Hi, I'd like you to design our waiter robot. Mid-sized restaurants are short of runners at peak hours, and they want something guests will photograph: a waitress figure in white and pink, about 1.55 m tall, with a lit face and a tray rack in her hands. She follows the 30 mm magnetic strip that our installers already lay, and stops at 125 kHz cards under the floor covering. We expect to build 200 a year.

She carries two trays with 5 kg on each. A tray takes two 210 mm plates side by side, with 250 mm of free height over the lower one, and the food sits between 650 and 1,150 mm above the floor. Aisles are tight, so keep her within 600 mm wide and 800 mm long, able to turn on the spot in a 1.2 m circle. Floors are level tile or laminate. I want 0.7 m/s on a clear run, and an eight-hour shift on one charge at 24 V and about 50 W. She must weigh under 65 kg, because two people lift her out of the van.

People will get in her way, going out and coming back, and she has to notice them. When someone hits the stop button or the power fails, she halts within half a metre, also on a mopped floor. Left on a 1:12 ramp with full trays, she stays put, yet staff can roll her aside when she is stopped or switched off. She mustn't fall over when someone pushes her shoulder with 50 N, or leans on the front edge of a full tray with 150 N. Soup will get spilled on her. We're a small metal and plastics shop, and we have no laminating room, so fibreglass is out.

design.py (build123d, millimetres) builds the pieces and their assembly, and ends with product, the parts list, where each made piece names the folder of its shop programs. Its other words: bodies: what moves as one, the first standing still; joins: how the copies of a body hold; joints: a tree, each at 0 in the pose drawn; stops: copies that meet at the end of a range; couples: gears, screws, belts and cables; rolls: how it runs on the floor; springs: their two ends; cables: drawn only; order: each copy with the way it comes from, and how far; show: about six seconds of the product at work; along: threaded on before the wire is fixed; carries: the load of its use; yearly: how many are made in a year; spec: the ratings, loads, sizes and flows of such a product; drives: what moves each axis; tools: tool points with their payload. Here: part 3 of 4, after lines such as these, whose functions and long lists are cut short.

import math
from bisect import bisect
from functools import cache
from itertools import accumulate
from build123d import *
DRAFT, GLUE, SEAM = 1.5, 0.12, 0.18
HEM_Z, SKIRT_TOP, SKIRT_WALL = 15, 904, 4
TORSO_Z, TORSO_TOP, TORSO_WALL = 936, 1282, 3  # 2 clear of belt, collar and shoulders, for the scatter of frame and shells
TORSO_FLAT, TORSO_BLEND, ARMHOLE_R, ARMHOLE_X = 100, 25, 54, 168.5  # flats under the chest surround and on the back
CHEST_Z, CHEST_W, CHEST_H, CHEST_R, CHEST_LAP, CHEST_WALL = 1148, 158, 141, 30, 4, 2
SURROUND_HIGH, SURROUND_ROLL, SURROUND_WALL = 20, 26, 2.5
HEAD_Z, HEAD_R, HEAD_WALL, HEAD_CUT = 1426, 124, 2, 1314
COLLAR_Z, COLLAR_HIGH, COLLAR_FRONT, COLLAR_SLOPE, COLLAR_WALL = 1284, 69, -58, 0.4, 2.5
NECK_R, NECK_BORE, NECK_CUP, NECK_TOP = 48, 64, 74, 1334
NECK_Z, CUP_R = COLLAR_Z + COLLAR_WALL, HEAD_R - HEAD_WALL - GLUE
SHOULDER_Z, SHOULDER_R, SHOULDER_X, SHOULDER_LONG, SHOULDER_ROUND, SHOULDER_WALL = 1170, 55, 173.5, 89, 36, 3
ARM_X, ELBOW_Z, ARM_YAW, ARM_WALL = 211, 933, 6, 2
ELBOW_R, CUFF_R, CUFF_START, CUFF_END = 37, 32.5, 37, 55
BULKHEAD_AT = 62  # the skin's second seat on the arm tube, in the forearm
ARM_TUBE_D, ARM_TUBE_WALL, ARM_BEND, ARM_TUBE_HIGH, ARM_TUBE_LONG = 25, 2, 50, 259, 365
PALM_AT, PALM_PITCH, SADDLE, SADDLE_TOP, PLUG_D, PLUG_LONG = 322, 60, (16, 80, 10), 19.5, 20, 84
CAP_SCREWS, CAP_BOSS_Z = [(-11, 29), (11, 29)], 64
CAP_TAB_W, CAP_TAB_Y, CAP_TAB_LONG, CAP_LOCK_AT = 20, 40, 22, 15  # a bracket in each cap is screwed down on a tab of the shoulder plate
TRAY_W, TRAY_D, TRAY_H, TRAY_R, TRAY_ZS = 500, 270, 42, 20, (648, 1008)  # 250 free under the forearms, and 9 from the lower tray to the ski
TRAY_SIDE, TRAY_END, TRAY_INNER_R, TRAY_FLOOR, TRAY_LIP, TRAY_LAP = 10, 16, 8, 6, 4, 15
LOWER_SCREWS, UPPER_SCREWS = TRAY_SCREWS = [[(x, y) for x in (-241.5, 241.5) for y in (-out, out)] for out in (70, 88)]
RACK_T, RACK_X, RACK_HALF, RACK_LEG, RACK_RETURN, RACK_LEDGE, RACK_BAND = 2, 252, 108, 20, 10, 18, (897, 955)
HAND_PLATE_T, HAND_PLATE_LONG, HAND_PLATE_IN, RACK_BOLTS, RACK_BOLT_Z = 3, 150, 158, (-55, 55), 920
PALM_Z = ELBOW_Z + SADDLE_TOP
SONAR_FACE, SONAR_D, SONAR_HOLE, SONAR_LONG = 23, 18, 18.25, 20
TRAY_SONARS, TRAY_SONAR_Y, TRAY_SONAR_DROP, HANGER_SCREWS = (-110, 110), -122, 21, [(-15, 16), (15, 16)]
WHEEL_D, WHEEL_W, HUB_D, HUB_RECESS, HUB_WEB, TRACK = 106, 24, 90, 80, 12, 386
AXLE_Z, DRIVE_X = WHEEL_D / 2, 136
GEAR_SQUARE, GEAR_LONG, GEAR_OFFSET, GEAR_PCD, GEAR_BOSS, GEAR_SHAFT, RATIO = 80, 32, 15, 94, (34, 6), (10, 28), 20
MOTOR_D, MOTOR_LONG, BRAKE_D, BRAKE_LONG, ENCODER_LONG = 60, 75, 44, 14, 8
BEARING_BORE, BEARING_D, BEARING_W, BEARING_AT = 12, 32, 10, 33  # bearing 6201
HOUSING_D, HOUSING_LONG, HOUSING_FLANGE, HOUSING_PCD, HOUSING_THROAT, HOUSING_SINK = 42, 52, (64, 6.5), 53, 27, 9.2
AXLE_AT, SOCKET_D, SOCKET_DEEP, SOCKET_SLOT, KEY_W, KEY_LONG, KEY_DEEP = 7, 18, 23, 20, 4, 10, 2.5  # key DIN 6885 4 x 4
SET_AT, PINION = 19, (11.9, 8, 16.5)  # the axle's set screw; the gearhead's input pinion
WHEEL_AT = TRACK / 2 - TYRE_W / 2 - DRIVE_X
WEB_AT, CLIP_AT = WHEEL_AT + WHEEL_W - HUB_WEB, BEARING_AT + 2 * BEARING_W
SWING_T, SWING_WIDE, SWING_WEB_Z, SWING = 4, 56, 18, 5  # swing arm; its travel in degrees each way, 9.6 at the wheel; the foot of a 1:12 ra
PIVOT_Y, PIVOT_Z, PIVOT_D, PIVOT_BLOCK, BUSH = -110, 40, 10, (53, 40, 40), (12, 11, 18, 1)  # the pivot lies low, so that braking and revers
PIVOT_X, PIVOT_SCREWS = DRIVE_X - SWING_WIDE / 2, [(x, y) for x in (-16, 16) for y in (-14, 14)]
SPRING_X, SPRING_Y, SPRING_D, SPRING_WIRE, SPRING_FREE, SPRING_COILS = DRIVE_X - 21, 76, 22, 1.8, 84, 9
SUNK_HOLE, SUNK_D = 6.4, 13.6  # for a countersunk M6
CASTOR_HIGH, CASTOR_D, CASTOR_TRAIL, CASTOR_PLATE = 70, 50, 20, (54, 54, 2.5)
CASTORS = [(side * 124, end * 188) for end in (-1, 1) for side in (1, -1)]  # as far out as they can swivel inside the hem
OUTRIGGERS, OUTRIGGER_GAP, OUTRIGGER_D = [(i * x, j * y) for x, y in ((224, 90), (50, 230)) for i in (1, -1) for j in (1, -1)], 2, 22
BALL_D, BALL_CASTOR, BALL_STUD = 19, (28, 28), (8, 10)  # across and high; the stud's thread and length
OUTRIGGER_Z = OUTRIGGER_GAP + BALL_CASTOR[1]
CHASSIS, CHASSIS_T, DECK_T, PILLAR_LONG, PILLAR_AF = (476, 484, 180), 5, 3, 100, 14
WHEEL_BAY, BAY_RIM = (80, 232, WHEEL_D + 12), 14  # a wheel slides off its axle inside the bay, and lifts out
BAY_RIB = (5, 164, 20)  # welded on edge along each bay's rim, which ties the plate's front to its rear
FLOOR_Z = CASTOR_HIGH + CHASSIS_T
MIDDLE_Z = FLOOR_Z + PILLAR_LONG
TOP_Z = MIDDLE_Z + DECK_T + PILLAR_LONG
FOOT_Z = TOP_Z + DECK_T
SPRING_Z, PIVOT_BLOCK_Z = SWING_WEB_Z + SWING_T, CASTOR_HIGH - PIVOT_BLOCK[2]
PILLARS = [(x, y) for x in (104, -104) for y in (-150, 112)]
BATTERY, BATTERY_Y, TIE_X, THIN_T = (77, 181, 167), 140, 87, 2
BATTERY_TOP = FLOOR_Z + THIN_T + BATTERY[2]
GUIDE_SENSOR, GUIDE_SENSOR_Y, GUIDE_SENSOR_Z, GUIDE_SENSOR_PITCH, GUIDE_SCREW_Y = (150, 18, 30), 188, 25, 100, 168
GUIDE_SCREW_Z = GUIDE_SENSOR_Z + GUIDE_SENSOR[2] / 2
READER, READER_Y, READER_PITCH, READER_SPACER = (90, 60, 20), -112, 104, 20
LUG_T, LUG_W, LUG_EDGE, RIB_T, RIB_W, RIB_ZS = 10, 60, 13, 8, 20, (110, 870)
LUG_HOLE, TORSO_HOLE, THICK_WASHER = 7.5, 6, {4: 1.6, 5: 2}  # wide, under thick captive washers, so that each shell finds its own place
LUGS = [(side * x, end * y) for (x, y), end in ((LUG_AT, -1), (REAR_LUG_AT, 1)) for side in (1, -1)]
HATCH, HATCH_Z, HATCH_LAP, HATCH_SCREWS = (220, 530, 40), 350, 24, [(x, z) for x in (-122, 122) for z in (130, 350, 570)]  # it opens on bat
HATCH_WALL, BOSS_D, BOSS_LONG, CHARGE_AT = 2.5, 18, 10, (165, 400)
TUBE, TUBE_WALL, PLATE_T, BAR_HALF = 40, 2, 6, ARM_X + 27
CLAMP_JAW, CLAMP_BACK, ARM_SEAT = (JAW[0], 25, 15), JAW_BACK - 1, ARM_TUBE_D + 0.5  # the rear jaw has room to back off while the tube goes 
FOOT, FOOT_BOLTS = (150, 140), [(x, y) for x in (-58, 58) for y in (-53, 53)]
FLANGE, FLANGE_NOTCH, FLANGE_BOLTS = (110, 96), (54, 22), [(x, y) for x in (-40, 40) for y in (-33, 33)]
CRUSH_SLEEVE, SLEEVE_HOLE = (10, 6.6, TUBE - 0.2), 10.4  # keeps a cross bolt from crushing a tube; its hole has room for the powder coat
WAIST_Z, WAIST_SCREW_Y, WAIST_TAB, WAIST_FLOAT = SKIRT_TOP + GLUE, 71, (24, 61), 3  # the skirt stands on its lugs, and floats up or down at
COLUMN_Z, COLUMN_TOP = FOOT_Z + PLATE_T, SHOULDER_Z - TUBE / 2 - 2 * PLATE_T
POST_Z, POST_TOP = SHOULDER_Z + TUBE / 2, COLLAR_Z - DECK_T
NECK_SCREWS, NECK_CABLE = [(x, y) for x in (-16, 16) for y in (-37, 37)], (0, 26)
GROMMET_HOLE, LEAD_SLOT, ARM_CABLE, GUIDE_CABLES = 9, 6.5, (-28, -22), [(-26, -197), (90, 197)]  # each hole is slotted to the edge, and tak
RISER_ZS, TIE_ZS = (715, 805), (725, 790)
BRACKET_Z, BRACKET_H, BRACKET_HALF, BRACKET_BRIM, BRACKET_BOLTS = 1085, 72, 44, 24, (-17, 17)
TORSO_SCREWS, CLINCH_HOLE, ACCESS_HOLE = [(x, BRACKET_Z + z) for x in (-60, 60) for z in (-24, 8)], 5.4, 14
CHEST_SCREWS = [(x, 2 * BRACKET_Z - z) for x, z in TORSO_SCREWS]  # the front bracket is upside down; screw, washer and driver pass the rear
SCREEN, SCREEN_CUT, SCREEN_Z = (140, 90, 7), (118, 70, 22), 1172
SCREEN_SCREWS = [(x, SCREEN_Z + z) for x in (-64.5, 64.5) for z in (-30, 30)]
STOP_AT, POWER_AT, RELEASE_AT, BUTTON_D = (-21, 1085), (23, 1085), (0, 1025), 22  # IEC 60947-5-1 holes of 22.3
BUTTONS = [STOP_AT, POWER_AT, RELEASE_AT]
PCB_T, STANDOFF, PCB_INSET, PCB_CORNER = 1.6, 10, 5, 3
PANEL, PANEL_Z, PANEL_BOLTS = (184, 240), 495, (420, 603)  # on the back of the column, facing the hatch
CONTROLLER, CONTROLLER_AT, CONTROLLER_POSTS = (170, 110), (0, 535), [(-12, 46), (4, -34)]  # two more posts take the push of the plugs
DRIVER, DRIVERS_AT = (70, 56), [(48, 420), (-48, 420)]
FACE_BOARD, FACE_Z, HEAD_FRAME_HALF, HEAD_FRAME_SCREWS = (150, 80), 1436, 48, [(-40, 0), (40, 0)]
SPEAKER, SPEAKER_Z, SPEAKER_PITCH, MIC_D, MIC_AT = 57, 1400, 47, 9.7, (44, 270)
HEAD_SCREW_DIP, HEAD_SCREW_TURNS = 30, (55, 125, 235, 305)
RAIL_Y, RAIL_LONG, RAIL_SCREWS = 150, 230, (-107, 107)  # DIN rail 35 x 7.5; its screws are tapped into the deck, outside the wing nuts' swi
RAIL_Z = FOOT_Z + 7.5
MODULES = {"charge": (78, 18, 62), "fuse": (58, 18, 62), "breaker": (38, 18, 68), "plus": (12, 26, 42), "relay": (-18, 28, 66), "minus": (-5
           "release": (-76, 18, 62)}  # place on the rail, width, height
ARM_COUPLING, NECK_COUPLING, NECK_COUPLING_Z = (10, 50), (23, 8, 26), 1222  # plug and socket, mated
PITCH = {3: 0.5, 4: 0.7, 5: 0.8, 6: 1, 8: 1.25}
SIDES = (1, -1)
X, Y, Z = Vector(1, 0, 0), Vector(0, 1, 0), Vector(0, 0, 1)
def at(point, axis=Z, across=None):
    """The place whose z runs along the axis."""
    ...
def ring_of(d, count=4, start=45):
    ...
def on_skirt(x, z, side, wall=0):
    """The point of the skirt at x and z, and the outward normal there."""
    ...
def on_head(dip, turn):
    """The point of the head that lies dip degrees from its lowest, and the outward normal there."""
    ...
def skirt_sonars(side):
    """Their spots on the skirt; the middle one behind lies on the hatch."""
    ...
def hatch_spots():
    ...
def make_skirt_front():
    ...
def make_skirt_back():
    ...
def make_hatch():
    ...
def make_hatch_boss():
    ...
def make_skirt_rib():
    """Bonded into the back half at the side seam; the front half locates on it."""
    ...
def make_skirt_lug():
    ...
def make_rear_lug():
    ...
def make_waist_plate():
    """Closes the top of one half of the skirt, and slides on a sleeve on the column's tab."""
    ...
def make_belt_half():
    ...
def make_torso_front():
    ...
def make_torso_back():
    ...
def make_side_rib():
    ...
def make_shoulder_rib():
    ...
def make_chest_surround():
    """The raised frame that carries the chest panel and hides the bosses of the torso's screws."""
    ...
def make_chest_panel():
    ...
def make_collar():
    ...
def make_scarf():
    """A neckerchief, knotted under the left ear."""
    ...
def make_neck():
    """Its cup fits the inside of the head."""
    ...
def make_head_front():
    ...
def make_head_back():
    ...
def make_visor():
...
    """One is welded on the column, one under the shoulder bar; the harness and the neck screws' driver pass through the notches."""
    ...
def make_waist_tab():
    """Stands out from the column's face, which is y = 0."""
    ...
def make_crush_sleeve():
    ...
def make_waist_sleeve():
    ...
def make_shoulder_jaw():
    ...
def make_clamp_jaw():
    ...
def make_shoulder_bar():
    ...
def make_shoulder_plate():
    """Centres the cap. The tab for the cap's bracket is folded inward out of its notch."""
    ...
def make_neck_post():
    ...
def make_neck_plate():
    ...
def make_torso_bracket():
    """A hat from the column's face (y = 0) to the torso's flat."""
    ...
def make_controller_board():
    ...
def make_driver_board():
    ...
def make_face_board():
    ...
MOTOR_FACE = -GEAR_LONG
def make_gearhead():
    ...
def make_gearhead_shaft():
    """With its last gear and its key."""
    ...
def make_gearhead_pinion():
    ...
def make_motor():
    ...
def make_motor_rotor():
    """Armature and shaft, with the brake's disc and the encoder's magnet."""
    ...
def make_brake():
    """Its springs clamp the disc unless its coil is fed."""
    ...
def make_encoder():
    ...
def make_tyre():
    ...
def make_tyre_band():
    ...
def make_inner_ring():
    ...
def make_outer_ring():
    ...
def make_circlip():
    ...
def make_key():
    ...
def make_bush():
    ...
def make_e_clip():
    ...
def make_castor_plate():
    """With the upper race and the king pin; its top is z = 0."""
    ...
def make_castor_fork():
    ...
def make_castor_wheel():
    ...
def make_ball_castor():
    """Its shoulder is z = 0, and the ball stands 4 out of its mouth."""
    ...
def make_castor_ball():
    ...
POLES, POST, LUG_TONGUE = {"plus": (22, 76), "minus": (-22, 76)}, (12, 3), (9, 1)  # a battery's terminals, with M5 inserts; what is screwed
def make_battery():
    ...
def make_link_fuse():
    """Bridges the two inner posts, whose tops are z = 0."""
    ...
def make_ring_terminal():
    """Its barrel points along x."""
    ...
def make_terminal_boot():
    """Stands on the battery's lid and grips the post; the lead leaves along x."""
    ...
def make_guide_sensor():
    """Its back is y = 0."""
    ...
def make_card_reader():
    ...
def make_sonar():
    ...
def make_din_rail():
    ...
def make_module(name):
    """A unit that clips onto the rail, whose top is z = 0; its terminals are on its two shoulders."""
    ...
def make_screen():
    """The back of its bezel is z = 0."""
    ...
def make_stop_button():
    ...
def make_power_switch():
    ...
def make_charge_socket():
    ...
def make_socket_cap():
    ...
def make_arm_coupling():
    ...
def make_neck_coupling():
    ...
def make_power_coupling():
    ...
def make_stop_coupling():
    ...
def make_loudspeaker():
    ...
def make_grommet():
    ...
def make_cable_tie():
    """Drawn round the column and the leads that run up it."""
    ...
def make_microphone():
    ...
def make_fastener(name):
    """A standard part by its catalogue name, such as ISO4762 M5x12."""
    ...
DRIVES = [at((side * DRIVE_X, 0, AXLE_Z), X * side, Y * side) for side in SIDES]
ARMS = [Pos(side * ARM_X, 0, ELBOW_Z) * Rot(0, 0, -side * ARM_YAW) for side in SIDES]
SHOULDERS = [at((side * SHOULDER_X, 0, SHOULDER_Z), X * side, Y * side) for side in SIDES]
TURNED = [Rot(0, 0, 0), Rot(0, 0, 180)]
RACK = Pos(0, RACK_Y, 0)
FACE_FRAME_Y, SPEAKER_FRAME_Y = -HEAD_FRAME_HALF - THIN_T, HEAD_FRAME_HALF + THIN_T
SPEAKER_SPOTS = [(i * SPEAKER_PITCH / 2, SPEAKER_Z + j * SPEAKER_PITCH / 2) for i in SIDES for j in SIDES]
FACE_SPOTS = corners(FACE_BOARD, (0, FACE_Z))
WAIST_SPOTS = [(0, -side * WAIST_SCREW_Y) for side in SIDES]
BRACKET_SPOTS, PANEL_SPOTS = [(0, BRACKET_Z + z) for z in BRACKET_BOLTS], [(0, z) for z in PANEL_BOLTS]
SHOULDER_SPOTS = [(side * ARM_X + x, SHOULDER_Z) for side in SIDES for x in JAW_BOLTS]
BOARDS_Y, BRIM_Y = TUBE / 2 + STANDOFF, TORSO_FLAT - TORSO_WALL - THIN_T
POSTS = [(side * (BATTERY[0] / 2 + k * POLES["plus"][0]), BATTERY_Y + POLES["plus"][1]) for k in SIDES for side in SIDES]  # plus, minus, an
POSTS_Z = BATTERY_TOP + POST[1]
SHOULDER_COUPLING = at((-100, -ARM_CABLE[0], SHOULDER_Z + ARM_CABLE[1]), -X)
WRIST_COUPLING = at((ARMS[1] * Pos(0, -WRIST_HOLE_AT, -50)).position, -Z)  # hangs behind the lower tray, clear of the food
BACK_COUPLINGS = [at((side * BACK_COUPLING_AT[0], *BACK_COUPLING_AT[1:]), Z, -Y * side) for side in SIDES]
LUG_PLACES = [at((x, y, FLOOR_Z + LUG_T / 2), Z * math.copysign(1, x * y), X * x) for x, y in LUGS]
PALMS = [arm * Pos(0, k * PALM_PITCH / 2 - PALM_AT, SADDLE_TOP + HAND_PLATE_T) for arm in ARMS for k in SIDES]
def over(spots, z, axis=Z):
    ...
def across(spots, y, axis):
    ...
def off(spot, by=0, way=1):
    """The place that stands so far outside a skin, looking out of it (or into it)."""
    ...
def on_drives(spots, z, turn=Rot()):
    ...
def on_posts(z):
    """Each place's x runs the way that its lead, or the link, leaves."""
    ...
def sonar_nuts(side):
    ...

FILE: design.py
# Each fastener: its catalogue name and its places. A screw that goes into tapped metal takes medium threadlocker
@cache
def fasteners():
    return {
        "Castor screw": ("ISO7380 M5x16", over(CASTOR_SPOTS, CASTOR_HIGH - CASTOR_PLATE[2], -Z)),
        "Castor nut": ("ISO10511 M5", over(CASTOR_SPOTS, FLOOR_Z)),
        "Outrigger screw": ("ISO10642 M6x16", over(OUTRIGGERS, FLOOR_Z - (SUNK_D - 2.24 * 6) / 2)),
        "Pivot screw": ("ISO4762 M5x16", over(PIVOT_SPOTS, FLOOR_Z)),
        "Guide bracket screw": ("ISO7380 M4x6", over(GUIDE_SPOTS, CASTOR_HIGH - THIN_T, -Z)),
        "Guide sensor screw": ("ISO4762 M4x10", [turn * at((side * GUIDE_SENSOR_PITCH / 2, THIN_T - GUIDE_SENSOR_Y, GUIDE_SCREW_Z), Y) for turn in TURNED for side in SIDES]),
        "Reader screw": ("ISO4762 M4x30", over(READER_SPOTS, CASTOR_HIGH - READER_SPACER - 3, -Z)),
        "Pillar screw": ("ISO4762 M6x16", over(PILLARS, CASTOR_HIGH, -Z) + over(PILLARS, FOOT_Z)),
        "Pillar stud": ("ROD M6x25", over(PILLARS, MIDDLE_Z + 14)),
        "Gearhead screw": ("ISO4762 M5x12", on_drives(GEAR_SCREWS, SWING_T)),
        "Motor screw": ("ISO4762 M5x16", on_drives(GEAR_SCREWS, MOTOR_FACE - 8, Rot(180, 0, 0))),
        "Axle screw": ("ISO4026 M4x4", on_drives([(GEAR_SHAFT[0] / 2 + 3.99, 0)], SET_AT, Rot(0, 90, 0))),
        "Housing screw": ("ISO10642 M4x10", on_drives(ring_of(HOUSING_PCD), (HOUSING_SINK - 2.24 * 4) / 2, Rot(180, 0, 0))),
        "Wheel washer": ("ISO7093 M5", on_drives([(0, 0)], WHEEL_AT + WHEEL_W)),
        "Wheel screw": ("ISO4762 M5x12", on_drives([(0, 0)], WHEEL_AT + WHEEL_W + 1.2)),
        "Spring seat screw": ("ISO10642 M4x12", over(SPRING_SPOTS, SWING_WEB_Z + (HOUSING_SINK - 2.24 * 4) / 2, -Z)),
        "Stop washer": ("ISO7093 M6", over(SPRING_SPOTS, SPRING_Z + GUIDE_LONG)),
        "Spring guide screw": ("ISO4762 M6x12", over(SPRING_SPOTS, SPRING_Z + GUIDE_LONG + 1.6)),
        "Tie rod": ("ROD M6x200", over(TIE_SPOTS, BATTERY_TOP + CHASSIS_T + 10)),
        "Tray nut": ("ISO4032 M6", over(TIE_SPOTS, FLOOR_Z + THIN_T)),
        "Tie nut": ("ISO10511 M6", over(TIE_SPOTS, CASTOR_HIGH, -Z)),
        "Wing nut": ("DIN315 M6", [at((x, y, BATTERY_TOP + CHASSIS_T), Z, Y) for x, y in TIE_SPOTS]),
        "Terminal screw": ("ISO4762 M5x8", over(POSTS, POSTS_Z + LUG_TONGUE[1])),
        "Standoff": (f"STANDOFF M3x{STANDOFF}", across(BOARD_SPOTS, TUBE / 2, Y) + across(FACE_SPOTS, FACE_FRAME_Y, -Y)),
        "Board screw": ("ISO7045 M3x6", across(BOARD_SPOTS, BOARDS_Y + PCB_T, Y) + across(FACE_SPOTS, FACE_FRAME_Y - STANDOFF - PCB_T, -Y)),
        "Panel bolt": ("ISO4762 M6x55", across(PANEL_SPOTS, TUBE / 2 + THIN_T, Y)),
        "Panel washer": ("ISO7093 M6", across(PANEL_SPOTS, -TUBE / 2, -Y)),
        "Panel nut": ("ISO10511 M6", across(PANEL_SPOTS, -TUBE / 2 - 1.6, -Y)),
        "Rail screw": ("ISO7380 M4x6", over(RAIL_SPOTS, FOOT_Z + 1)),
        "Foot bolt": ("ISO4762 M8x20", over(FOOT_BOLTS, COLUMN_Z)),
        "Foot nut": ("ISO10511 M8", over(FOOT_BOLTS, TOP_Z, -Z)),
        "Lug washer": ("DIN7349 M5", over(LUGS, FLOOR_Z + LUG_T)),
        "Lug screw": ("ISO4762 M5x20", over(LUGS, FLOOR_Z + LUG_T + THICK_WASHER[5])),
        "Waist washer": ("ISO7093 M5", over(WAIST_SPOTS, WAIST_Z + RIB_T + WAIST_FLOAT)),
        "Waist screw": ("ISO4762 M5x25", over(WAIST_SPOTS, WAIST_Z + RIB_T + WAIST_FLOAT + 1.2)),
        "Hatch screw": ("ISO7380 M4x16", [off(spot, HATCH_WALL + 2 * GLUE) for spot in hatch_spots()]),
        "Socket nut": ("ISO4035 M16x1", [off(on_skirt(*CHARGE_AT, 1), -SKIRT_WALL - 0.3, -1)]),
        "Bar bolt": ("ISO4762 M8x25", over(FLANGE_BOLTS, COLUMN_TOP, -Z)),
        "Bar nut": ("ISO10511 M8", over(FLANGE_BOLTS, COLUMN_TOP + 2 * PLATE_T)),
        "Shoulder bolt": ("ISO4762 M6x50", across(SHOULDER_SPOTS, CLAMP_BACK, Y)),
        "Shoulder nut": ("ISO10511 M6", across(SHOULDER_SPOTS, -TUBE / 2, -Y)),
        "Cap insert": ("INSERT M4x8", [place * at((x, y, CAP_BOSS_Z), -Z) for place in SHOULDERS for x, y in CAP_SCREWS]),
        "Cap screw": ("ISO4762 M4x10", [place * at((x, y, CAP_BOSS_Z - THIN_T), -Z) for place in SHOULDERS for x, y in CAP_SCREWS]),
        "Cap lock screw": ("ISO7380 M4x6", [place * at((0, CAP_TAB_Y + THIN_T, -CAP_LOCK_AT), Y) for place in SHOULDERS]),
        "Bracket bolt": ("ISO4762 M6x55", across(BRACKET_SPOTS, TUBE / 2 + THIN_T, Y)),
        "Bracket nut": ("ISO10511 M6", across(BRACKET_SPOTS, -TUBE / 2 - THIN_T, -Y)),
        "Torso nut": ("CLINCH M4", across(TORSO_SCREWS, BRIM_Y, -Y)),
        "Chest washer": ("DIN7349 M4", across(CHEST_SCREWS, -BRIM_Y, Y)),
        "Torso washer": ("DIN7349 M4", across(TORSO_SCREWS, TORSO_FLAT, Y)),
        "Chest screw": ("ISO4762 M4x16", across(CHEST_SCREWS, THICK_WASHER[4] - BRIM_Y, Y)),
        "Torso screw": ("ISO7380 M4x10", across(TORSO_SCREWS, TORSO_FLAT + THICK_WASHER[4], Y)),
        "Screen screw": ("ISO7045 M3x8", across(SCREEN_SCREWS, TORSO_FLAT - TORSO_WALL, -Y)),
        "Button nut": ("ISO4035 M22x1", across(BUTTONS, TORSO_FLAT - TORSO_WALL, -Y)),
        "Neck screw": ("ISO4762 M5x16", over(NECK_SCREWS, POST_TOP, -Z)),
        "Head frame screw": ("ISO4762 M4x10", over(HEAD_FRAME_SCREWS, NECK_TOP + THIN_T)),
        "Head screw": ("ISO7380 M4x10", [off(on_head(HEAD_SCREW_DIP, turn), GLUE / 2) for turn in HEAD_SCREW_TURNS]),
        "Speaker screw": ("ISO7045 M3x10", across(SPEAKER_SPOTS, SPEAKER_FRAME_Y + THIN_T, Y)),
        "Speaker nut": ("ISO10511 M3", across(SPEAKER_SPOTS, SPEAKER_FRAME_Y - 2, -Y)),
        "Plug screw": ("ISO7380 M4x10", [arm * Pos(0, -PALM_AT, ARM_TUBE_D / 2) for arm in ARMS]),
        "Palm washer": ("ISO7093 M6", PALMS),
        "Palm screw": ("ISO4762 M6x25", [palm * Pos(0, 0, 1.6) for palm in PALMS]),
        "Rack bolt": ("ISO7380 M5x16", [RACK * turn * at((RACK_X + RACK_T, y, RACK_BOLT_Z), X) for turn in TURNED for y in RACK_BOLTS]),
        "Rack nut": ("ISO10511 M5", [RACK * turn * at((RACK_X - HAND_PLATE_T, y, RACK_BOLT_Z), -X) for turn in TURNED for y in RACK_BOLTS]),
        "Tray screw": ("TAPPING 3.5x19", [RACK * place for spots, z in zip(TRAY_SCREWS, TRAY_ZS) for place in over(spots, z - RACK_T, -Z)]),
        "Hanger screw": ("ISO7045 M3x14", [RACK * place for place in over(HANGER_SPOTS, TRAY_ZS[0] + TRAY_FLOOR)]),
        "Hanger nut": ("ISO10511 M3", [RACK * place for place in over(HANGER_SPOTS, TRAY_ZS[0] - THIN_T, -Z)]),
        "Sonar nut": ("ISO4035 M18x1", sonar_nuts(-1) + [RACK * at((x, TRAY_SONAR_Y + THIN_T, TRAY_ZS[0] - TRAY_SONAR_DROP), Y, X) for x in TRAY_SONARS] + sonar_nuts(1)),
    }


def fixings(name):
    size, places = fasteners()[name]
    return each(make_fastener(size), places)


def each(piece, places):
    return [place * piece for place in places]


if __name__ == "__main__":
    assembly = Compound(children=[
        Pos(0, 0, CASTOR_HIGH) * make_chassis(),  # Chassis-1
        *each(make_bay_rib(), [Pos(side * (WHEEL_BAY[1] + BAY_RIB[0] / 2), 0, FLOOR_Z) for side in SIDES]),  # Bay rib
        *each(make_castor_plate(), over(CASTORS, CASTOR_HIGH)),  # Castor plate
        *each(make_castor_fork(), [Pos(x, y, CASTOR_HIGH) for x, y in CASTORS]),  # Castor fork
        *each(make_castor_wheel(), over([(x, y + CASTOR_TRAIL) for x, y in CASTORS], CASTOR_D / 2, X)),  # Castor wheel
        *each(make_outrigger(), over(OUTRIGGERS, OUTRIGGER_Z)),  # Outrigger
        *each(make_ball_castor(), over(OUTRIGGERS, OUTRIGGER_Z)),  # Ball castor
        *each(make_castor_ball(), over(OUTRIGGERS, OUTRIGGER_GAP + BALL_D / 2)),  # Castor ball
        *each(make_guide_bracket(), [turn * Pos(0, -GUIDE_SENSOR_Y, CASTOR_HIGH) for turn in TURNED]),  # Guide bracket
        *each(make_guide_sensor(), [turn * Pos(0, -GUIDE_SENSOR_Y, GUIDE_SENSOR_Z) for turn in TURNED]),  # Guide sensor
        *each(make_reader_spacer(), over(READER_SPOTS, CASTOR_HIGH - READER_SPACER)),  # Reader spacer
        Pos(0, READER_Y, CASTOR_HIGH - READER_SPACER) * make_card_reader(),  # Card reader-1
        *each(make_pivot_block(), [Pos(side * PIVOT_X, PIVOT_Y, PIVOT_BLOCK_Z) for side in SIDES]),  # Pivot block
        *each(make_bush(), [at((side * PIVOT_X + end * PIVOT_BLOCK[0] / 2, PIVOT_Y, PIVOT_Z), X * end) for side in SIDES for end in SIDES]),  # Bush
        Pos() * make_left_swing_arm(),  # Left swing arm-1
        Pos() * make_right_swing_arm(),  # Right swing arm-1
        *each(make_pivot_pin(), [at((side * (DRIVE_X + SWING_T), PIVOT_Y, PIVOT_Z), -X * side) for side in SIDES]),  # Pivot pin
        *each(make_e_clip(), [at((side * (DRIVE_X + SWING_T - PIN_GRIP), PIVOT_Y, PIVOT_Z), -X * side, Y) for side in SIDES]),  # Pivot clip
        *each(make_gearhead(), DRIVES),  # Gearhead
        *each(make_gearhead_shaft(), DRIVES),  # Gearhead shaft
        *each(make_gearhead_pinion(), on_drives([(0, GEAR_OFFSET)], MOTOR_FACE + 2)),  # Gearhead pinion
        *each(make_motor(), on_drives([(0, GEAR_OFFSET)], 0)),  # Motor
        *each(make_motor_rotor(), on_drives([(0, GEAR_OFFSET)], 0)),  # Motor rotor
        *each(make_brake(), on_drives([(0, GEAR_OFFSET)], 0)),  # Brake
        *each(make_encoder(), on_drives([(0, GEAR_OFFSET)], 0)),  # Encoder
        *each(make_bearing_housing(), on_drives([(0, 0)], SWING_T)),  # Bearing housing
        *each(make_outer_ring(), [drive * Pos(0, 0, BEARING_AT + k * BEARING_W) for drive in DRIVES for k in (0, 1)]),  # Bearing outer ring
        *each(make_inner_ring(), [drive * Pos(0, 0, BEARING_AT + k * BEARING_W) for drive in DRIVES for k in (0, 1)]),  # Bearing inner ring
        *each(make_circlip(), on_drives([(0, 0)], CLIP_AT)),  # Circlip
        *each(make_axle(), on_drives([(0, 0)], AXLE_AT)),  # Axle
        *each(make_wheel_spacer(), on_drives([(0, 0)], CLIP_AT)),  # Wheel spacer

        *each(make_key(), [drive * at((0, BEARING_BORE / 2 - KEY_DEEP, KEY_AT), Y, Z) for drive in DRIVES]),  # Key
        *each(make_wheel_hub(), on_drives([(0, 0)], WHEEL_AT, Rot(0, 0, 90))),  # Wheel hub
        *each(make_tyre(), on_drives([(0, 0)], WHEEL_AT)),  # Tyre
        *each(make_tyre_band(), on_drives([(0, 0)], WHEEL_AT)),  # Tyre band
        *each(make_spring(), over(SPRING_SPOTS, SPRING_Z)),  # Spring
        *each(make_spring_guide(), over(SPRING_SPOTS, SPRING_Z)),  # Spring guide
        *each(make_pillar(), over(PILLARS, FLOOR_Z) + over(PILLARS, MIDDLE_Z + DECK_T)),  # Pillar
        Pos(0, 0, MIDDLE_Z) * make_middle_deck(),  # Middle deck-1
        Pos(0, 0, TOP_Z) * make_top_deck(),  # Top deck-1
        Pos(0, BATTERY_Y, FLOOR_Z) * make_battery_tray(),  # Battery tray-1
        *each(make_battery(), [Pos(side * BATTERY[0] / 2, BATTERY_Y, FLOOR_Z + THIN_T) for side in SIDES]),  # Battery
        Pos(0, BATTERY_Y, BATTERY_TOP) * make_battery_bar(),  # Battery bar-1
        at((0, POSTS[0][1], POSTS_Z), Z, X) * make_link_fuse(),  # Link fuse-1
        *each(make_ring_terminal(), on_posts(POSTS_Z)[:2]),  # Ring terminal
        *each(make_terminal_boot(), on_posts(BATTERY_TOP)),  # Terminal boot
        at((0, TUBE / 2, PANEL_Z), Y, -X) * make_board_panel(),  # Board panel-1
        *each(make_driver_board(), [at((x, BOARDS_Y, z), Y, -X) for x, z in DRIVERS_AT]),  # Driver board
        at((CONTROLLER_AT[0], BOARDS_Y, CONTROLLER_AT[1]), Y, -X) * make_controller_board(),  # Controller board-1
        Pos(0, RAIL_Y, FOOT_Z) * make_din_rail(),  # DIN rail-1
        Pos(MODULES["fuse"][0], RAIL_Y, RAIL_Z) * make_module("fuse"),  # Fuse holder-1
        Pos(MODULES["charge"][0], RAIL_Y, RAIL_Z) * make_module("charge"),  # Charging fuse-1
        Pos(MODULES["release"][0], RAIL_Y, RAIL_Z) * make_module("release"),  # Release fuse-1
        Pos(MODULES["breaker"][0], RAIL_Y, RAIL_Z) * make_module("breaker"),  # Breaker-1
        Pos(MODULES["relay"][0], RAIL_Y, RAIL_Z) * make_module("relay"),  # Drive relay-1
        *each(make_module("plus"), [Pos(MODULES[name][0], RAIL_Y, RAIL_Z) for name in ("plus", "minus")]),  # Terminal block
        Pos(0, 0, FOOT_Z) * make_column_foot(),  # Column foot-1
        Pos(0, 0, COLUMN_Z) * make_column(),  # Column-1
        *each(make_column_flange(), [Pos(0, 0, COLUMN_TOP + k * PLATE_T) for k in (0, 1)]),  # Column flange
        *each(make_waist_tab(), [turn * Pos(0, -TUBE / 2, WAIST_Z - WAIST_FLOAT - PLATE_T) for turn in TURNED]),  # Waist tab
        *each(make_waist_sleeve(), over(WAIST_SPOTS, WAIST_Z - WAIST_FLOAT)),  # Waist sleeve
        *each(make_crush_sleeve(), across(BRACKET_SPOTS + PANEL_SPOTS, -CRUSH_SLEEVE[2] / 2, Y)),  # Crush sleeve
        *each(make_cable_tie(), [Pos(0, 0, z) for z in TIE_ZS]),  # Cable tie
        at((-BAR_HALF, 0, SHOULDER_Z), X, Y) * make_shoulder_bar(),  # Shoulder bar-1
        *each(make_shoulder_jaw(), [at((side * ARM_X, 0, SHOULDER_Z), -Y, X) for side in SIDES]),  # Shoulder jaw
        *each(make_clamp_jaw(), [at((side * ARM_X, 0, SHOULDER_Z), Y, X) for side in SIDES]),  # Clamp jaw
        *each(make_shoulder_plate(), [place * Pos(0, 0, -DECK_T) for place in SHOULDERS]),  # Shoulder plate
        Pos(0, 0, POST_Z) * make_neck_post(),  # Neck post-1
        Pos(0, 0, POST_TOP) * make_neck_plate(),  # Neck plate-1
        *each(make_torso_bracket(), [at((0, side * TUBE / 2, BRACKET_Z), Z * side, X) for side in SIDES]),  # Torso bracket
        Pos() * make_skirt_front(),  # Skirt front-1
        Pos() * make_skirt_back(),  # Skirt back-1
        *each(make_skirt_rib(), [turn * Rot(90, 0, 0) for turn in TURNED]),  # Skirt rib
        *each(make_skirt_lug(), LUG_PLACES[:2]),  # Skirt lug
        *each(make_rear_lug(), LUG_PLACES[2:]),  # Rear lug
        Pos() * make_hatch(),  # Hatch-1
        *each(make_hatch_boss(), [off(spot, -SKIRT_WALL - 0.2, -1) for spot in hatch_spots()]),  # Hatch boss
        off(on_skirt(*CHARGE_AT, 1)) * make_charge_socket(),  # Charging socket-1
        off(on_skirt(*CHARGE_AT, 1)) * make_socket_cap(),  # Socket cap-1
        *each(make_sonar(), [*map(off, skirt_sonars(-1)), *(RACK * at((x, TRAY_SONAR_Y, TRAY_ZS[0] - TRAY_SONAR_DROP), -Y) for x in TRAY_SONARS), *map(off, skirt_sonars(1))]),  # Sonar
        *each(make_waist_plate(), [turn * Pos(0, 0, WAIST_Z) for turn in TURNED]),  # Waist plate
        *each(make_belt_half(), TURNED),  # Belt half
        Pos() * make_torso_front(),  # Torso front-1
        Pos() * make_torso_back(),  # Torso back-1
        *each(make_side_rib(), [turn * Rot(90, 0, 0) for turn in TURNED]),  # Side rib
        *each(make_shoulder_rib(), [turn * Rot(90, 0, 0) for turn in TURNED]),  # Shoulder rib
        *each(make_hatch_boss(), across(CHEST_SCREWS, -TORSO_FLAT - GLUE, -Y)),  # Chest boss
        Pos() * make_chest_surround(),  # Chest surround-1
        at((0, SURROUND_WALL + GLUE - SURROUND_HIGH - TORSO_FLAT, CHEST_Z), Y, X) * make_chest_panel(),  # Chest panel-1
        at((0, TORSO_FLAT, SCREEN_Z), Y, -X) * make_screen(),  # Touch screen-1
        across([STOP_AT], TORSO_FLAT, Y)[0] * make_stop_button(),  # Stop button-1
        across([POWER_AT], TORSO_FLAT, Y)[0] * make_power_switch(),  # Power switch-1
        across([RELEASE_AT], TORSO_FLAT, Y)[0] * make_power_switch(),  # Release button-1
        BACK_COUPLINGS[0] * make_power_coupling(),  # Power coupling-1
        BACK_COUPLINGS[1] * make_stop_coupling(),  # Stop coupling-1
        Pos(0, 0, COLLAR_Z) * make_collar(),  # Collar-1
        Pos(0, 0, NECK_Z) * make_neck(),  # Neck-1
        Pos() * make_scarf(),  # Scarf-1
        Pos() * make_head_front(),  # Head front-1
        Pos() * make_head_back(),  # Head back-1
        Pos() * make_visor(),  # Visor-1
        at((0, 0, HEAD_Z), -Y, X) * make_head_hoop(),  # Head hoop-1
        *each(make_ear(), [at((0, 0, HEAD_Z), X * side) for side in SIDES]),  # Ear
        Pos(0, 0, NECK_TOP) * make_head_frame(),  # Head frame-1
        at((0, FACE_FRAME_Y - STANDOFF, FACE_Z), -Y, X) * make_face_board(),  # Face board-1
        at((0, SPEAKER_FRAME_Y, SPEAKER_Z), Y, X) * make_loudspeaker(),  # Loudspeaker-1
        off(on_head(*MIC_AT), -3) * make_microphone(),  # Microphone-1
        *each(make_grommet(), [*over(GUIDE_CABLES, FLOOR_Z), *over([NECK_CABLE], COLLAR_Z), SHOULDERS[1] * Pos(*ARM_CABLE)]),  # Grommet
        Pos(*NECK_CABLE, NECK_COUPLING_Z) * make_neck_coupling(),  # Neck coupling-1
        *each(make_arm_coupling(), [SHOULDER_COUPLING, WRIST_COUPLING]),  # Arm coupling
        *each(make_shoulder_cap(), SHOULDERS),  # Shoulder cap
        *each(make_cap_bracket(), SHOULDERS),  # Cap bracket
        ARMS[0] * make_left_arm_tube(),  # Left arm tube-1
        ARMS[1] * make_right_arm_tube(),  # Right arm tube-1
        *each(make_upper_arm(), [arm * Pos(0, 0, CUFF_START) for arm in ARMS]),  # Upper arm
        *each(make_elbow_half(), [arm * place for arm in ARMS for place in (at((0, 0, 0), X, Z), at((0, 0, 0), -X, -Y))]),  # Elbow half
        *each(make_forearm_top(), [arm * at((0, 0, 0), Z, -Y) for arm in ARMS]),  # Forearm top
        *each(make_forearm_bottom(), [arm * at((0, 0, 0), -Z, -Y) for arm in ARMS]),  # Forearm bottom
        *each(make_bulkhead(), [arm * at((0, -BULKHEAD_AT, 0), -Y, X) for arm in ARMS]),  # Bulkhead
        *each(make_hand_plug(), [arm * Pos(0, -PALM_AT, (ARM_TUBE_D - PLUG_D) / 2 - ARM_TUBE_WALL) for arm in ARMS]),  # Hand plug
        *each(make_palm_saddle(), [arm * Pos(0, -PALM_AT, 0) for arm in ARMS]),  # Palm saddle
        *each(make_hand_plate(), [RACK * turn * Pos(0, 0, PALM_Z) for turn in TURNED]),  # Hand plate
        *each(make_side_frame(), [RACK * turn * Pos(RACK_X, 0, 0) for turn in TURNED]),  # Side frame
        *each(make_tray_end(), [RACK * Pos(0, 0, z) * turn for z in TRAY_ZS for turn in TURNED]),  # Tray end
        *each(make_tray_side(), [RACK * Pos(0, 0, z) * turn for z in TRAY_ZS for turn in TURNED]),  # Tray side
        RACK * Pos(0, 0, TRAY_ZS[0]) * make_lower_floor(),  # Lower floor-1
        RACK * Pos(0, 0, TRAY_ZS[1]) * make_upper_floor(),  # Upper floor-1
        *each(make_sonar_hanger(), [RACK * Pos(x, TRAY_SONAR_Y, TRAY_ZS[0]) for x in TRAY_SONARS]),  # Sonar hanger
        *fixings("Castor screw"),  # Castor screw
        *fixings("Castor nut"),  # Castor nut
        *fixings("Outrigger screw"),  # Outrigger screw
        *fixings("Pivot screw"),  # Pivot screw
        *fixings("Guide bracket screw"),  # Guide bracket screw
        *fixings("Guide sensor screw"),  # Guide sensor screw
        *fixings("Reader screw"),  # Reader screw
        *fixings("Pillar screw"),  # Pillar screw
        *fixings("Pillar stud"),  # Pillar stud
        *fixings("Gearhead screw"),  # Gearhead screw
        *fixings("Motor screw"),  # Motor screw
        *fixings("Axle screw"),  # Axle screw
        *fixings("Housing screw"),  # Housing screw
        *fixings("Wheel washer"),  # Wheel washer
        *fixings("Wheel screw"),  # Wheel screw
        *fixings("Spring seat screw"),  # Spring seat screw
        *fixings("Stop washer"),  # Stop washer
        *fixings("Spring guide screw"),  # Spring guide screw
        *fixings("Tie rod"),  # Tie rod
        *fixings("Tray nut"),  # Tray nut
        *fixings("Tie nut"),  # Tie nut
        *fixings("Wing nut"),  # Wing nut
        *fixings("Terminal screw"),  # Terminal screw
        *fixings("Standoff"),  # Standoff
        *fixings("Board screw"),  # Board screw
        *fixings("Panel bolt"),  # Panel bolt
        *fixings("Panel washer"),  # Panel washer
        *fixings("Panel nut"),  # Panel nut
        *fixings("Rail screw"),  # Rail screw
        *fixings("Foot bolt"),  # Foot bolt
        *fixings("Foot nut"),  # Foot nut
        *fixings("Lug washer"),  # Lug washer
        *fixings("Lug screw"),  # Lug screw
        *fixings("Waist washer"),  # Waist washer
        *fixings("Waist screw"),  # Waist screw
        *fixings("Hatch screw"),  # Hatch screw
        *fixings("Socket nut"),  # Socket nut
        *fixings("Bar bolt"),  # Bar bolt
        *fixings("Bar nut"),  # Bar nut
        *fixings("Shoulder bolt"),  # Shoulder bolt
        *fixings("Shoulder nut"),  # Shoulder nut
        *fixings("Cap insert"),  # Cap insert
        *fixings("Cap screw"),  # Cap screw
        *fixings("Cap lock screw"),  # Cap lock screw
        *fixings("Bracket bolt"),  # Bracket bolt
        *fixings("Bracket nut"),  # Bracket nut
        *fixings("Torso nut"),  # Torso nut
        *fixings("Chest washer"),  # Chest washer
        *fixings("Torso washer"),  # Torso washer
        *fixings("Chest screw"),  # Chest screw
        *fixings("Torso screw"),  # Torso screw
        *fixings("Screen screw"),  # Screen screw
        *fixings("Button nut"),  # Button nut
        *fixings("Neck screw"),  # Neck screw
        *fixings("Head frame screw"),  # Head frame screw
        *fixings("Head screw"),  # Head screw
        *fixings("Speaker screw"),  # Speaker screw
        *fixings("Speaker nut"),  # Speaker nut
        *fixings("Plug screw"),  # Plug screw
        *fixings("Palm washer"),  # Palm washer
        *fixings("Palm screw"),  # Palm screw
        *fixings("Rack bolt"),  # Rack bolt
        *fixings("Rack nut"),  # Rack nut
        *fixings("Tray screw"),  # Tray screw
        *fixings("Hanger screw"),  # Hanger screw
        *fixings("Hanger nut"),  # Hanger nut
        *fixings("Sonar nut"),  # Sonar nut
    ])


# ---------------------------------------------------------------- product

def made(material, finish, *names, **words):
    return {name: {"folder": name.lower().replace(" ", "_"), "material": material, "finish": finish, **words} for name in names}


def bought(name, finish, grams, material="steel", **words):
    return {"bought": name, "finish": finish, "material": material, "grams": grams, **words}


def thread(male, d, start, end, pitch=None):
    return {"male": male, "d": d, "pitch": pitch or PITCH[d], "from": list(start), "to": list(end)}


def c(name, *numbers):
    """Copies of a piece, by number; of a fastener, all if none is given."""
    return [f"{name}-{k}" for k in numbers or range(1, len(fasteners()[name][1]) + 1)]


WHITE, PINK, FRAME = "white paint", "#ee5f8a paint", "dark grey paint"
MOTOR, GEARBOX = "DC motor 24 V 25 W 3000 rpm with spring-applied brake 0.1 N m and Hall encoder", "spur gearbox 20:1, 80 mm flange"
CASTOR, BALL_UNIT = "swivel castor 50 mm, polyurethane wheel, 40 kg", "stainless ball castor, 19 mm ball, M8 stud, 50 kg"
TYRE = "press-on tyre 106 x 90 x 22, polyurethane cast on a steel band"
CAPTIVE = {"Lug": ("socket screw", 5, 20), "Chest": ("socket screw", 4, 16), "Torso": ("button head screw", 4, 10)}

pieces = {
    **made("ABS", WHITE, "Skirt front", "Skirt back", "Hatch", "Torso front", "Torso back", "Head front", "Head back", "Upper arm", "Forearm top", "Forearm bottom"),
    **made("ABS", PINK, "Belt half", "Chest surround", "Shoulder cap", "Elbow half", "Ear", "Collar"),
    **made("ABS", "white plastic", "Skirt rib", "Skirt lug", "Rear lug", "Waist plate", "Hatch boss", "Side rib", "Shoulder rib", "Bulkhead", "Head hoop", "Neck"),
    **made("ABS", "white plastic", "Chest boss", folder="hatch_boss"),
    **made("acrylic", "white plastic", "Chest panel"),
    **made("acrylic", "#0c0c10 plastic", "Visor"),
    **made("bamboo", "#d08a32 paint", "Tray end", "Tray side"),  # the trays' paint is a tinted food-safe lacquer
    **made("plywood", "#96592c paint", "Lower floor", "Upper floor"),
    **made("stainless steel 304", "chrome", "Side frame", "Hand plate"),
    **made("mild steel S235", FRAME, "Chassis", "Bay rib", "Middle deck", "Top deck", "Left swing arm", "Right swing arm", "Battery tray", "Battery bar", "Torso bracket", "Cap bracket",
           "Column", "Column foot", "Column flange", "Waist tab", "Shoulder bar", "Shoulder plate", "Neck post", "Neck plate"),
    **made("mild steel S235", "zinc steel", "Left arm tube", "Right arm tube", "Hand plug"),
    **made("mild steel S235", "black paint", "Sonar hanger"),
    **made("free-cutting steel 11SMnPb30", "zinc steel", "Pillar", "Spring guide", "Wheel spacer", "Crush sleeve", "Waist sleeve"),
    **made("steel C45", "blackened steel", "Axle", "Pivot pin"),
    **made("spring steel", "blackened steel", "Spring"),
    **made("aluminium 6061-T6", "aluminium", "Pivot block", "Bearing housing", "Wheel hub", "Outrigger", "Palm saddle", "Shoulder jaw", "Clamp jaw"),
    **made("aluminium 5052-H32", "aluminium", "Guide bracket", "Head frame", "Board panel"),
    **made("acetal (POM)", "white plastic", "Reader spacer"),
    **made("FR4", "green plastic", "Controller board", "Driver board", "Face board"),
    "Gearhead": bought(GEARBOX, "aluminium", 470, threads=[thread(False, 5, (x, y, a), (x, y, b)) for x, y in GEAR_SCREWS for a, b in ((0, -12), (-GEAR_LONG, 12 - GEAR_LONG))]),
    "Gearhead shaft": bought(GEARBOX, "steel", 110),
    "Gearhead pinion": bought(GEARBOX, "steel", 8),
    "Motor": bought(MOTOR, "black paint", 720),
    "Motor rotor": bought(MOTOR, "copper", 330),
    "Brake": bought(MOTOR, "zinc steel", 120),
    "Encoder": bought(MOTOR, "black plastic", 12, "ABS"),
    "Tyre": bought(TYRE, "#c8742a plastic", 48, "TPU"),
    "Tyre band": bought(TYRE, "steel", 100),
    "Bearing outer ring": {"bought": "BEARING 6201"},
    "Bearing inner ring": {"bought": "BEARING 6201"},
    "Circlip": bought("DIN 472 internal circlip 32 x 1.2", "blackened steel", 2, "spring steel", flexible=True),
    "Key": bought("DIN 6885 parallel key 4 x 4 x 10", "steel", 1),
    "Bush": bought("flanged plain bush 10 x 12 x 12, flange 18 x 1, steel-backed PTFE", "steel", 4),
    "Pivot clip": {"bought": "DIN6799 8"},
    "Castor plate": bought(CASTOR, "zinc steel", 95),
    "Castor fork": bought(CASTOR, "zinc steel", 85),
    "Castor wheel": bought(CASTOR, "#c8742a plastic", 60, "PA6"),
    "Ball castor": bought(BALL_UNIT, "steel", 70, "stainless steel 304", threads=[thread(True, BALL_STUD[0], (0, 0, 0), (0, 0, BALL_STUD[1]))]),
    "Castor ball": bought(BALL_UNIT, "steel", 28, "stainless steel 304"),
    "Battery": bought("sealed lead-acid battery 12 V 22 Ah, 181 x 77 x 167", "black plastic", 6300, "ABS",
                      threads=[thread(False, 5, (x, y, z := BATTERY[2] + POST[1]), (x, y, z - 10)) for x, y in POLES.values()]),
    "Link fuse": bought("bolt-down fuse 30 A, 58 V, breaking 1000 A", "orange plastic", 5, "copper"),
    "Ring terminal": bought("insulated ring terminal M5, 2.5 mm2", "blue plastic", 1.5, "copper"),
    "Terminal boot": bought("rubber boot for an M5 battery terminal", "black rubber", 2, "rubber"),
    "Guide sensor": bought("magnetic guide sensor 24 V 1 W, position 0.5 to 4.5 V, track present 5 V", "blue plastic", 140, "aluminium",
                           threads=[thread(False, 4, (x := side * GUIDE_SENSOR_PITCH / 2, 0, GUIDE_SENSOR[2] / 2), (x, -10, GUIDE_SENSOR[2] / 2)) for side in SIDES]),
    "Card reader": bought("RFID card reader 125 kHz, 5 V 0.5 W", "black plastic", 90, "ABS"),
    "Sonar": bought("ultrasonic range sensor M18, 5 V 0.1 W", "black plastic", 12, "ABS", threads=[thread(True, SONAR_D, (0, 0, 0), (0, 0, -SONAR_LONG), 1)]),
    "Grommet": bought("split rubber grommet for a 9 mm hole", "black rubber", 0.3, "rubber"),
    "Cable tie": bought("cable tie 4.8 x 250", "black plastic", 1.2, "PA6", flexible=True),
    "DIN rail": bought("DIN rail 35 x 7.5 x 230", "zinc steel", 79),
    "Fuse holder": bought("rail-clip fuse holder with 10 A fuse", "white plastic", 60, "PA6"),
    "Charging fuse": bought("rail-clip fuse holder with 6.3 A fuse", "white plastic", 60, "PA6"),
    "Release fuse": bought("rail-clip fuse holder with 1 A fuse", "white plastic", 60, "PA6"),
    "Breaker": bought("rail-clip DC circuit breaker 10 A", "white plastic", 110, "PA6"),
    "Drive relay": bought("rail-clip power relay 16 A, coil 24 V 0.9 W", "blue plastic", 95, "PA6"),
    "Terminal block": bought("rail-clip distribution terminal block 24 A, 8 ways", "grey plastic", 45, "PA6"),
    "Touch screen": bought("serial touch screen 5 inch, 5 V 2 W", "black plastic", 220, "ABS",
                           threads=[thread(False, 3, (x, z - SCREEN_Z, 0), (x, z - SCREEN_Z, 6)) for x, z in SCREEN_SCREWS]),
    "Stop button": bought("emergency stop switch 22 mm, latching, normally closed, 24 V 3 A", "red plastic", 45, "PA6", threads=[thread(True, BUTTON_D, (0, 0, 0), (0, 0, -18), 1)]),
    "Power switch": bought("latching power switch 22 mm, 24 V 10 A", "chrome", 35, threads=[thread(True, BUTTON_D, (0, 0, 0), (0, 0, -18), 1)]),
    "Release button": bought("momentary push button 22 mm, two poles, normally open, 24 V 3 A", "chrome", 35, threads=[thread(True, BUTTON_D, (0, 0, 0), (0, 0, -18), 1)]),
    "Charging socket": bought("GX16 panel socket, 3 female contacts, 7 A", "chrome", 12, "zinc", threads=[thread(True, 16, (0, 0, 0), (0, 0, -11), 1)]),
    "Socket cap": bought("rubber cap for a GX16 socket", "black rubber", 1.5, "rubber"),
    "Neck coupling": bought("in-line plug and socket JST SM, 8 ways, 3 A", "black plastic", 4, "PA6"),
    "Power coupling": bought("in-line plug and socket Mini-Fit, 6 ways, 13 A", "white plastic", 7, "PA6"),
    "Stop coupling": bought("in-line plug and socket JST SM, 6 ways, 3 A", "black plastic", 3, "PA6"),
    "Arm coupling": bought("in-line plug and socket M8, 5 ways, 3 A", "black plastic", 9, "PA6"),
    "Loudspeaker": bought("loudspeaker 57 mm, 8 ohm 2 W", "black plastic", 85),
    "Microphone": bought("electret microphone capsule 9.7 x 6", "aluminium", 1, "aluminium"),
    "Scarf": bought("polyester neckerchief 500 x 500", "#6fbdf0 fabric", 25, "fabric"),
    **{name: {"bought": size} for name, (size, _) in fasteners().items()},
    **{f"{name} washer": bought("ISO 7093 large washer M5", "zinc steel", 1.5) for name in ("Wheel", "Waist")},
    **{f"{name} washer": bought("ISO 7093 large washer M6", "zinc steel", 2.8) for name in ("Stop", "Panel", "Palm")},
    **{f"{name} {part}": bought(f"{kind} M{d} x {long} with captive washer {3 * d} x {THICK_WASHER[d]}", "zinc steel", grams, **words) for name, (kind, d, long) in CAPTIVE.items()
       for part, grams, words in (("screw", d - 2, {"threads": [thread(True, d, (0, 0, -THICK_WASHER[d]), (0, 0, -long))]}), ("washer", d - 2.7, {}))},
    "Button nut": bought("panel nut M22 x 1", "chrome", 5, "brass", threads=[thread(False, BUTTON_D, (0, 0, 0), (0, 0, 4), 1)]),
    "Sonar nut": bought("panel nut M18 x 1", "black plastic", 1, "PA6", threads=[thread(False, SONAR_D, (0, 0, 0), (0, 0, 4), 1)]),
    "Socket nut": bought("panel nut M16 x 1", "chrome", 3, "brass", threads=[thread(False, 16, (0, 0, 0), (0, 0, 3), 1)]),
}

bodies, joints, couples, stops, springs, drives, joins = {"frame": []}, [], [], [], [], [], []
for k, (side, name) in enumerate(zip(SIDES, ("left", "right")), 1):
    arm, wheel, rotor, swing, two, four = f"{name} swing arm", f"{name} wheel", f"{name} rotor", f"{name} suspension", (2 * k - 1, 2 * k), range(4 * k - 3, 4 * k + 1)
    cheeks = f"{arm.capitalize()}-1"
    bodies[arm] = [cheeks, *(f"{piece}-{k}" for piece in ("Pivot pin", "Pivot clip", "Gearhead", "Motor", "Brake", "Encoder", "Bearing housing", "Circlip")),
                   *(f"{piece}-{k}" for piece in ("Spring guide", "Spring seat screw", "Stop washer", "Spring guide screw")),
                   *c("Bearing outer ring", *two), *c("Gearhead screw", *four), *c("Motor screw", *four), *c("Housing screw", *four)]
    bodies[wheel] = [*(f"{piece}-{k}" for piece in ("Axle", "Axle screw", "Gearhead shaft", "Wheel spacer", "Key", "Wheel hub", "Tyre", "Tyre band", "Wheel washer", "Wheel screw")), *c("Bearing inner ring", *two)]
    bodies[rotor] = [f"Motor rotor-{k}", f"Gearhead pinion-{k}"]
    joints += [{"name": swing, "type": "hinge", "on": "frame", "moves": arm, "at": [side * PIVOT_X, PIVOT_Y, PIVOT_Z], "axis": [1, 0, 0], "range": [-SWING, SWING]},  # below 0 in a dip of the floor
               {"name": wheel, "type": "hinge", "on": arm, "moves": wheel, "at": [side * (DRIVE_X + BEARING_AT + BEARING_W), 0, AXLE_Z], "axis": [1, 0, 0]},
               {"name": rotor, "type": "hinge", "on": arm, "moves": rotor, "at": [side * (DRIVE_X + MOTOR_FACE - MOTOR_LONG / 2), 0, AXLE_Z + GEAR_OFFSET], "axis": [1, 0, 0]}]
    couples += [{"follows": rotor, "drive": wheel, "ratio": RATIO, "between": [f"Gearhead pinion-{k}", f"Gearhead shaft-{k}"], "unit": True}]
    stops += [{"joint": swing, "at": SWING, "between": [f"Spring guide-{k}", "Chassis-1"]}, {"joint": swing, "at": -SWING, "between": [f"Stop washer-{k}", "Chassis-1"]}]
    springs += [{"copy": f"Spring-{k}", "from": [arm, [side * SPRING_X, SPRING_Y, SPRING_Z]], "to": ["frame", [side * SPRING_X, SPRING_Y, CASTOR_HIGH]]}]
    # 25 W at 3000 rpm through 20:1 at 92%; the driver's limit of 3.5 A allows twice that torque.
    # On a wet floor (friction 0.3) the tyres give 64 N: a stop in 0.37 m, and a hold on 5.5 degrees.
    drives += [{"joint": wheel, "by": [f"Motor-{k}", f"Motor rotor-{k}"], "rated": 1.47, "peak": 2.9, "speed": 900, "brake": True}]
    joins += [[*bodies[rotor], "press"]]  # the motor's shaft is keyed in the gearbox's input bore
    joins += [[f"Tyre band-{k}", f"Wheel hub-{k}", "press"], [f"Circlip-{k}", f"Bearing housing-{k}", "snap"], [f"Pivot clip-{k}", f"Pivot pin-{k}", "snap"]]
    joins += [[piece, other, "press"] for n in two for piece, other in ((f"Bearing outer ring-{n}", f"Bearing housing-{k}"), (f"Bearing inner ring-{n}", f"Axle-{k}"), (f"Bush-{n}", f"Pivot block-{k}"))]
    joins += [[f"Cap insert-{n}", f"Shoulder cap-{k}", "press"] for n in two]  # knurled and melted in
    joins += [[f"Elbow half-{n}", f"{shell}-{k}", "glue"] for n in two for shell in ("Upper arm", "Forearm top", "Forearm bottom")]
    joins += [[*c("Elbow half", *two), "glue"], [f"Forearm top-{k}", f"Forearm bottom-{k}", "glue"], [f"Shoulder plate-{k}", "Shoulder bar-1", "weld"],
              [f"Upper arm-{k}", f"{name.capitalize()} arm tube-1", "glue"], [f"Ear-{k}", "Head front-1", "glue"], [f"Belt half-{k}", f"Waist plate-{k}", "glue"]]
    joins += [[f"Bulkhead-{k}", other, "glue"] for other in (f"{name.capitalize()} arm tube-1", f"Forearm top-{k}", f"Forearm bottom-{k}")]
    joins += [[f"Skirt lug-{k}", "Skirt front-1", "glue"], [f"Rear lug-{k}", "Skirt back-1", "glue"], [f"Side rib-{k}", "Torso front-1", "glue"], [f"Shoulder rib-{k}", "Torso front-1", "glue"]]
    joins += [[f"Skirt rib-{k}", "Skirt back-1", "glue"], [f"Waist tab-{k}", "Column-1", "weld"], [f"Bay rib-{k}", "Chassis-1", "weld"], [f"Cable tie-{k}", "Column-1", "tie"]]
    joins += [[f"Tray end-{n}", f"Tray side-{m}", "glue"] for n in two for m in two] + [[f"{rim}-{n}", ("Lower floor-1", "Upper floor-1")[k - 1], "glue"] for rim in ("Tray end", "Tray side") for n in two]
for k, (x, y) in enumerate(CASTORS, 1):
    bodies[f"castor {k}"], bodies[f"castor wheel {k}"] = c("Castor fork", k), c("Castor wheel", k)
    joints += [{"name": f"castor {k}", "type": "hinge", "on": "frame", "moves": f"castor {k}", "at": [x, y, CASTOR_HIGH - 12], "axis": [0, 0, 1]},
               {"name": f"castor wheel {k}", "type": "hinge", "on": f"castor {k}", "moves": f"castor wheel {k}", "at": [x, y + CASTOR_TRAIL, CASTOR_D / 2], "axis": [1, 0, 0]}]
    joins += [[f"Chest boss-{k}", "Torso front-1", "glue"], [f"Terminal boot-{k}", f"Battery-{2 - k % 2}", "press"]]
HATCH_BOSSES = c("Hatch boss", *range(1, len(HATCH_SCREWS) + 1))
joins += [[boss, "Skirt back-1", "glue"] for boss in HATCH_BOSSES] + [["Socket cap-1", "Charging socket-1", "press"]]
ON_PANEL, IN_HEAD = range(1, len(BOARD_SPOTS) + 1), range(len(BOARD_SPOTS) + 1, len(BOARD_SPOTS + FACE_SPOTS) + 1)
RAIL_UNITS = ["Release fuse-1", "Charging fuse-1", "Fuse holder-1", "Breaker-1", "Drive relay-1", *c("Terminal block", 1, 2)]
joins += [[*pair, "weld"] for pair in (("Column-1", "Column foot-1"), ("Column-1", "Column flange-1"), ("Shoulder bar-1", "Column flange-2"),
                                       ("Neck post-1", "Shoulder bar-1"), ("Neck post-1", "Neck plate-1"))]  # MIG fillets
joins += [[*pair, "glue"] for pair in (("Waist plate-1", "Skirt front-1"), ("Waist plate-2", "Skirt back-1"), ("Chest surround-1", "Torso front-1"),
                                       ("Chest panel-1", "Chest surround-1"), ("Visor-1", "Head front-1"), ("Head hoop-1", "Head front-1"), ("Microphone-1", "Head front-1"))]
joins += [[standoff, sheet, "press"] for standoff, sheet in zip(c("Standoff"), ["Board panel-1"] * len(ON_PANEL) + ["Head frame-1"] * len(IN_HEAD))]  # self-clinching
joins += [[nut, "Torso bracket-1", "press"] for nut in c("Torso nut")]  # self-clinching
joins += [[f"Grommet-{k}", plate, "press"] for k, plate in enumerate(("Chassis-1", "Chassis-1", "Neck plate-1", "Shoulder plate-2"), 1)]  # a grommet's groove snaps over the plate
joins += [[unit, "DIN rail-1", "clamp"] for unit in RAIL_UNITS]


def put(copies, way=None, travel=0, **words):
    copies = [copies] if isinstance(copies, str) else list(copies)
    return {"put": copies, **({"from": [round(v, 4) for v in way], "travel": travel} if way else {}), **words}


def group(name, *steps):
    return {"group": name, "steps": list(steps)}


def drive_in(name, *numbers, travel=None):
    """Steps that bring fasteners in along their own axes, those that share a direction together."""
    size, places = fasteners()[name]
    ways = {}
    for k in numbers or range(1, len(places) + 1):
        ways.setdefault(tuple(round(v, 4) for v in Plane(places[k - 1]).z_dir), []).append(k)
    long = float(size.rpartition("x")[2]) if "x" in size else 0
    return [put(c(name, *ks), way, travel or long + 16) for way, ks in ways.items()]


def drive_captive(name, way, travel, *numbers):
    """Steps that bring screws in along their axes, each with its captive washer."""
    return [put([f"{name} screw-{k}", f"{name} washer-{k}"], way, travel) for k in numbers]


def fit_sonars(side, *numbers):
    """Steps that push sonars into the skirt or the hatch, and run their nuts on from inside."""
    spots = dict(zip((1, 2, 3) if side < 0 else (6, 7, 8), skirt_sonars(side)))
    return [*(put(f"Sonar-{k}", spots[k][1], 30) for k in numbers), *(put(f"Sonar nut-{k}", path=[[round(-20 * v, 3) for v in spots[k][1]], [0, -side * 240, 0]]) for k in numbers)]


order = [put("Chassis-1"), put(c("Bay rib", 1, 2), Z, 20), put(c("Grommet", 1, 2), Z, 10)]
for k in (1, 2, 3, 4):
    order += [put([f"Castor {part}-{k}" for part in ("plate", "fork", "wheel")], -Z, 20)]
order += [*drive_in("Castor screw"), *drive_in("Castor nut")]
for k in range(1, len(OUTRIGGERS) + 1):
    order += [group(f"outrigger {k}", put(f"Outrigger-{k}"), put([f"Ball castor-{k}", f"Castor ball-{k}"], -Z, 20)), put(f"@outrigger {k}", -Z, 20)]
order += drive_in("Outrigger screw")
for k, side in enumerate((-1, 1), 1):
    order += [group(f"guide {k}", put(f"Guide bracket-{k}"), put(f"Guide sensor-{k}", Y * side, 30), *drive_in("Guide sensor screw", 2 * k - 1, 2 * k)), put(f"@guide {k}", -Z, 30)]
order += [*drive_in("Guide bracket screw"), put(c("Reader spacer", 1, 2), -Z, 20), put("Card reader-1", -Z, 20), *drive_in("Reader screw")]
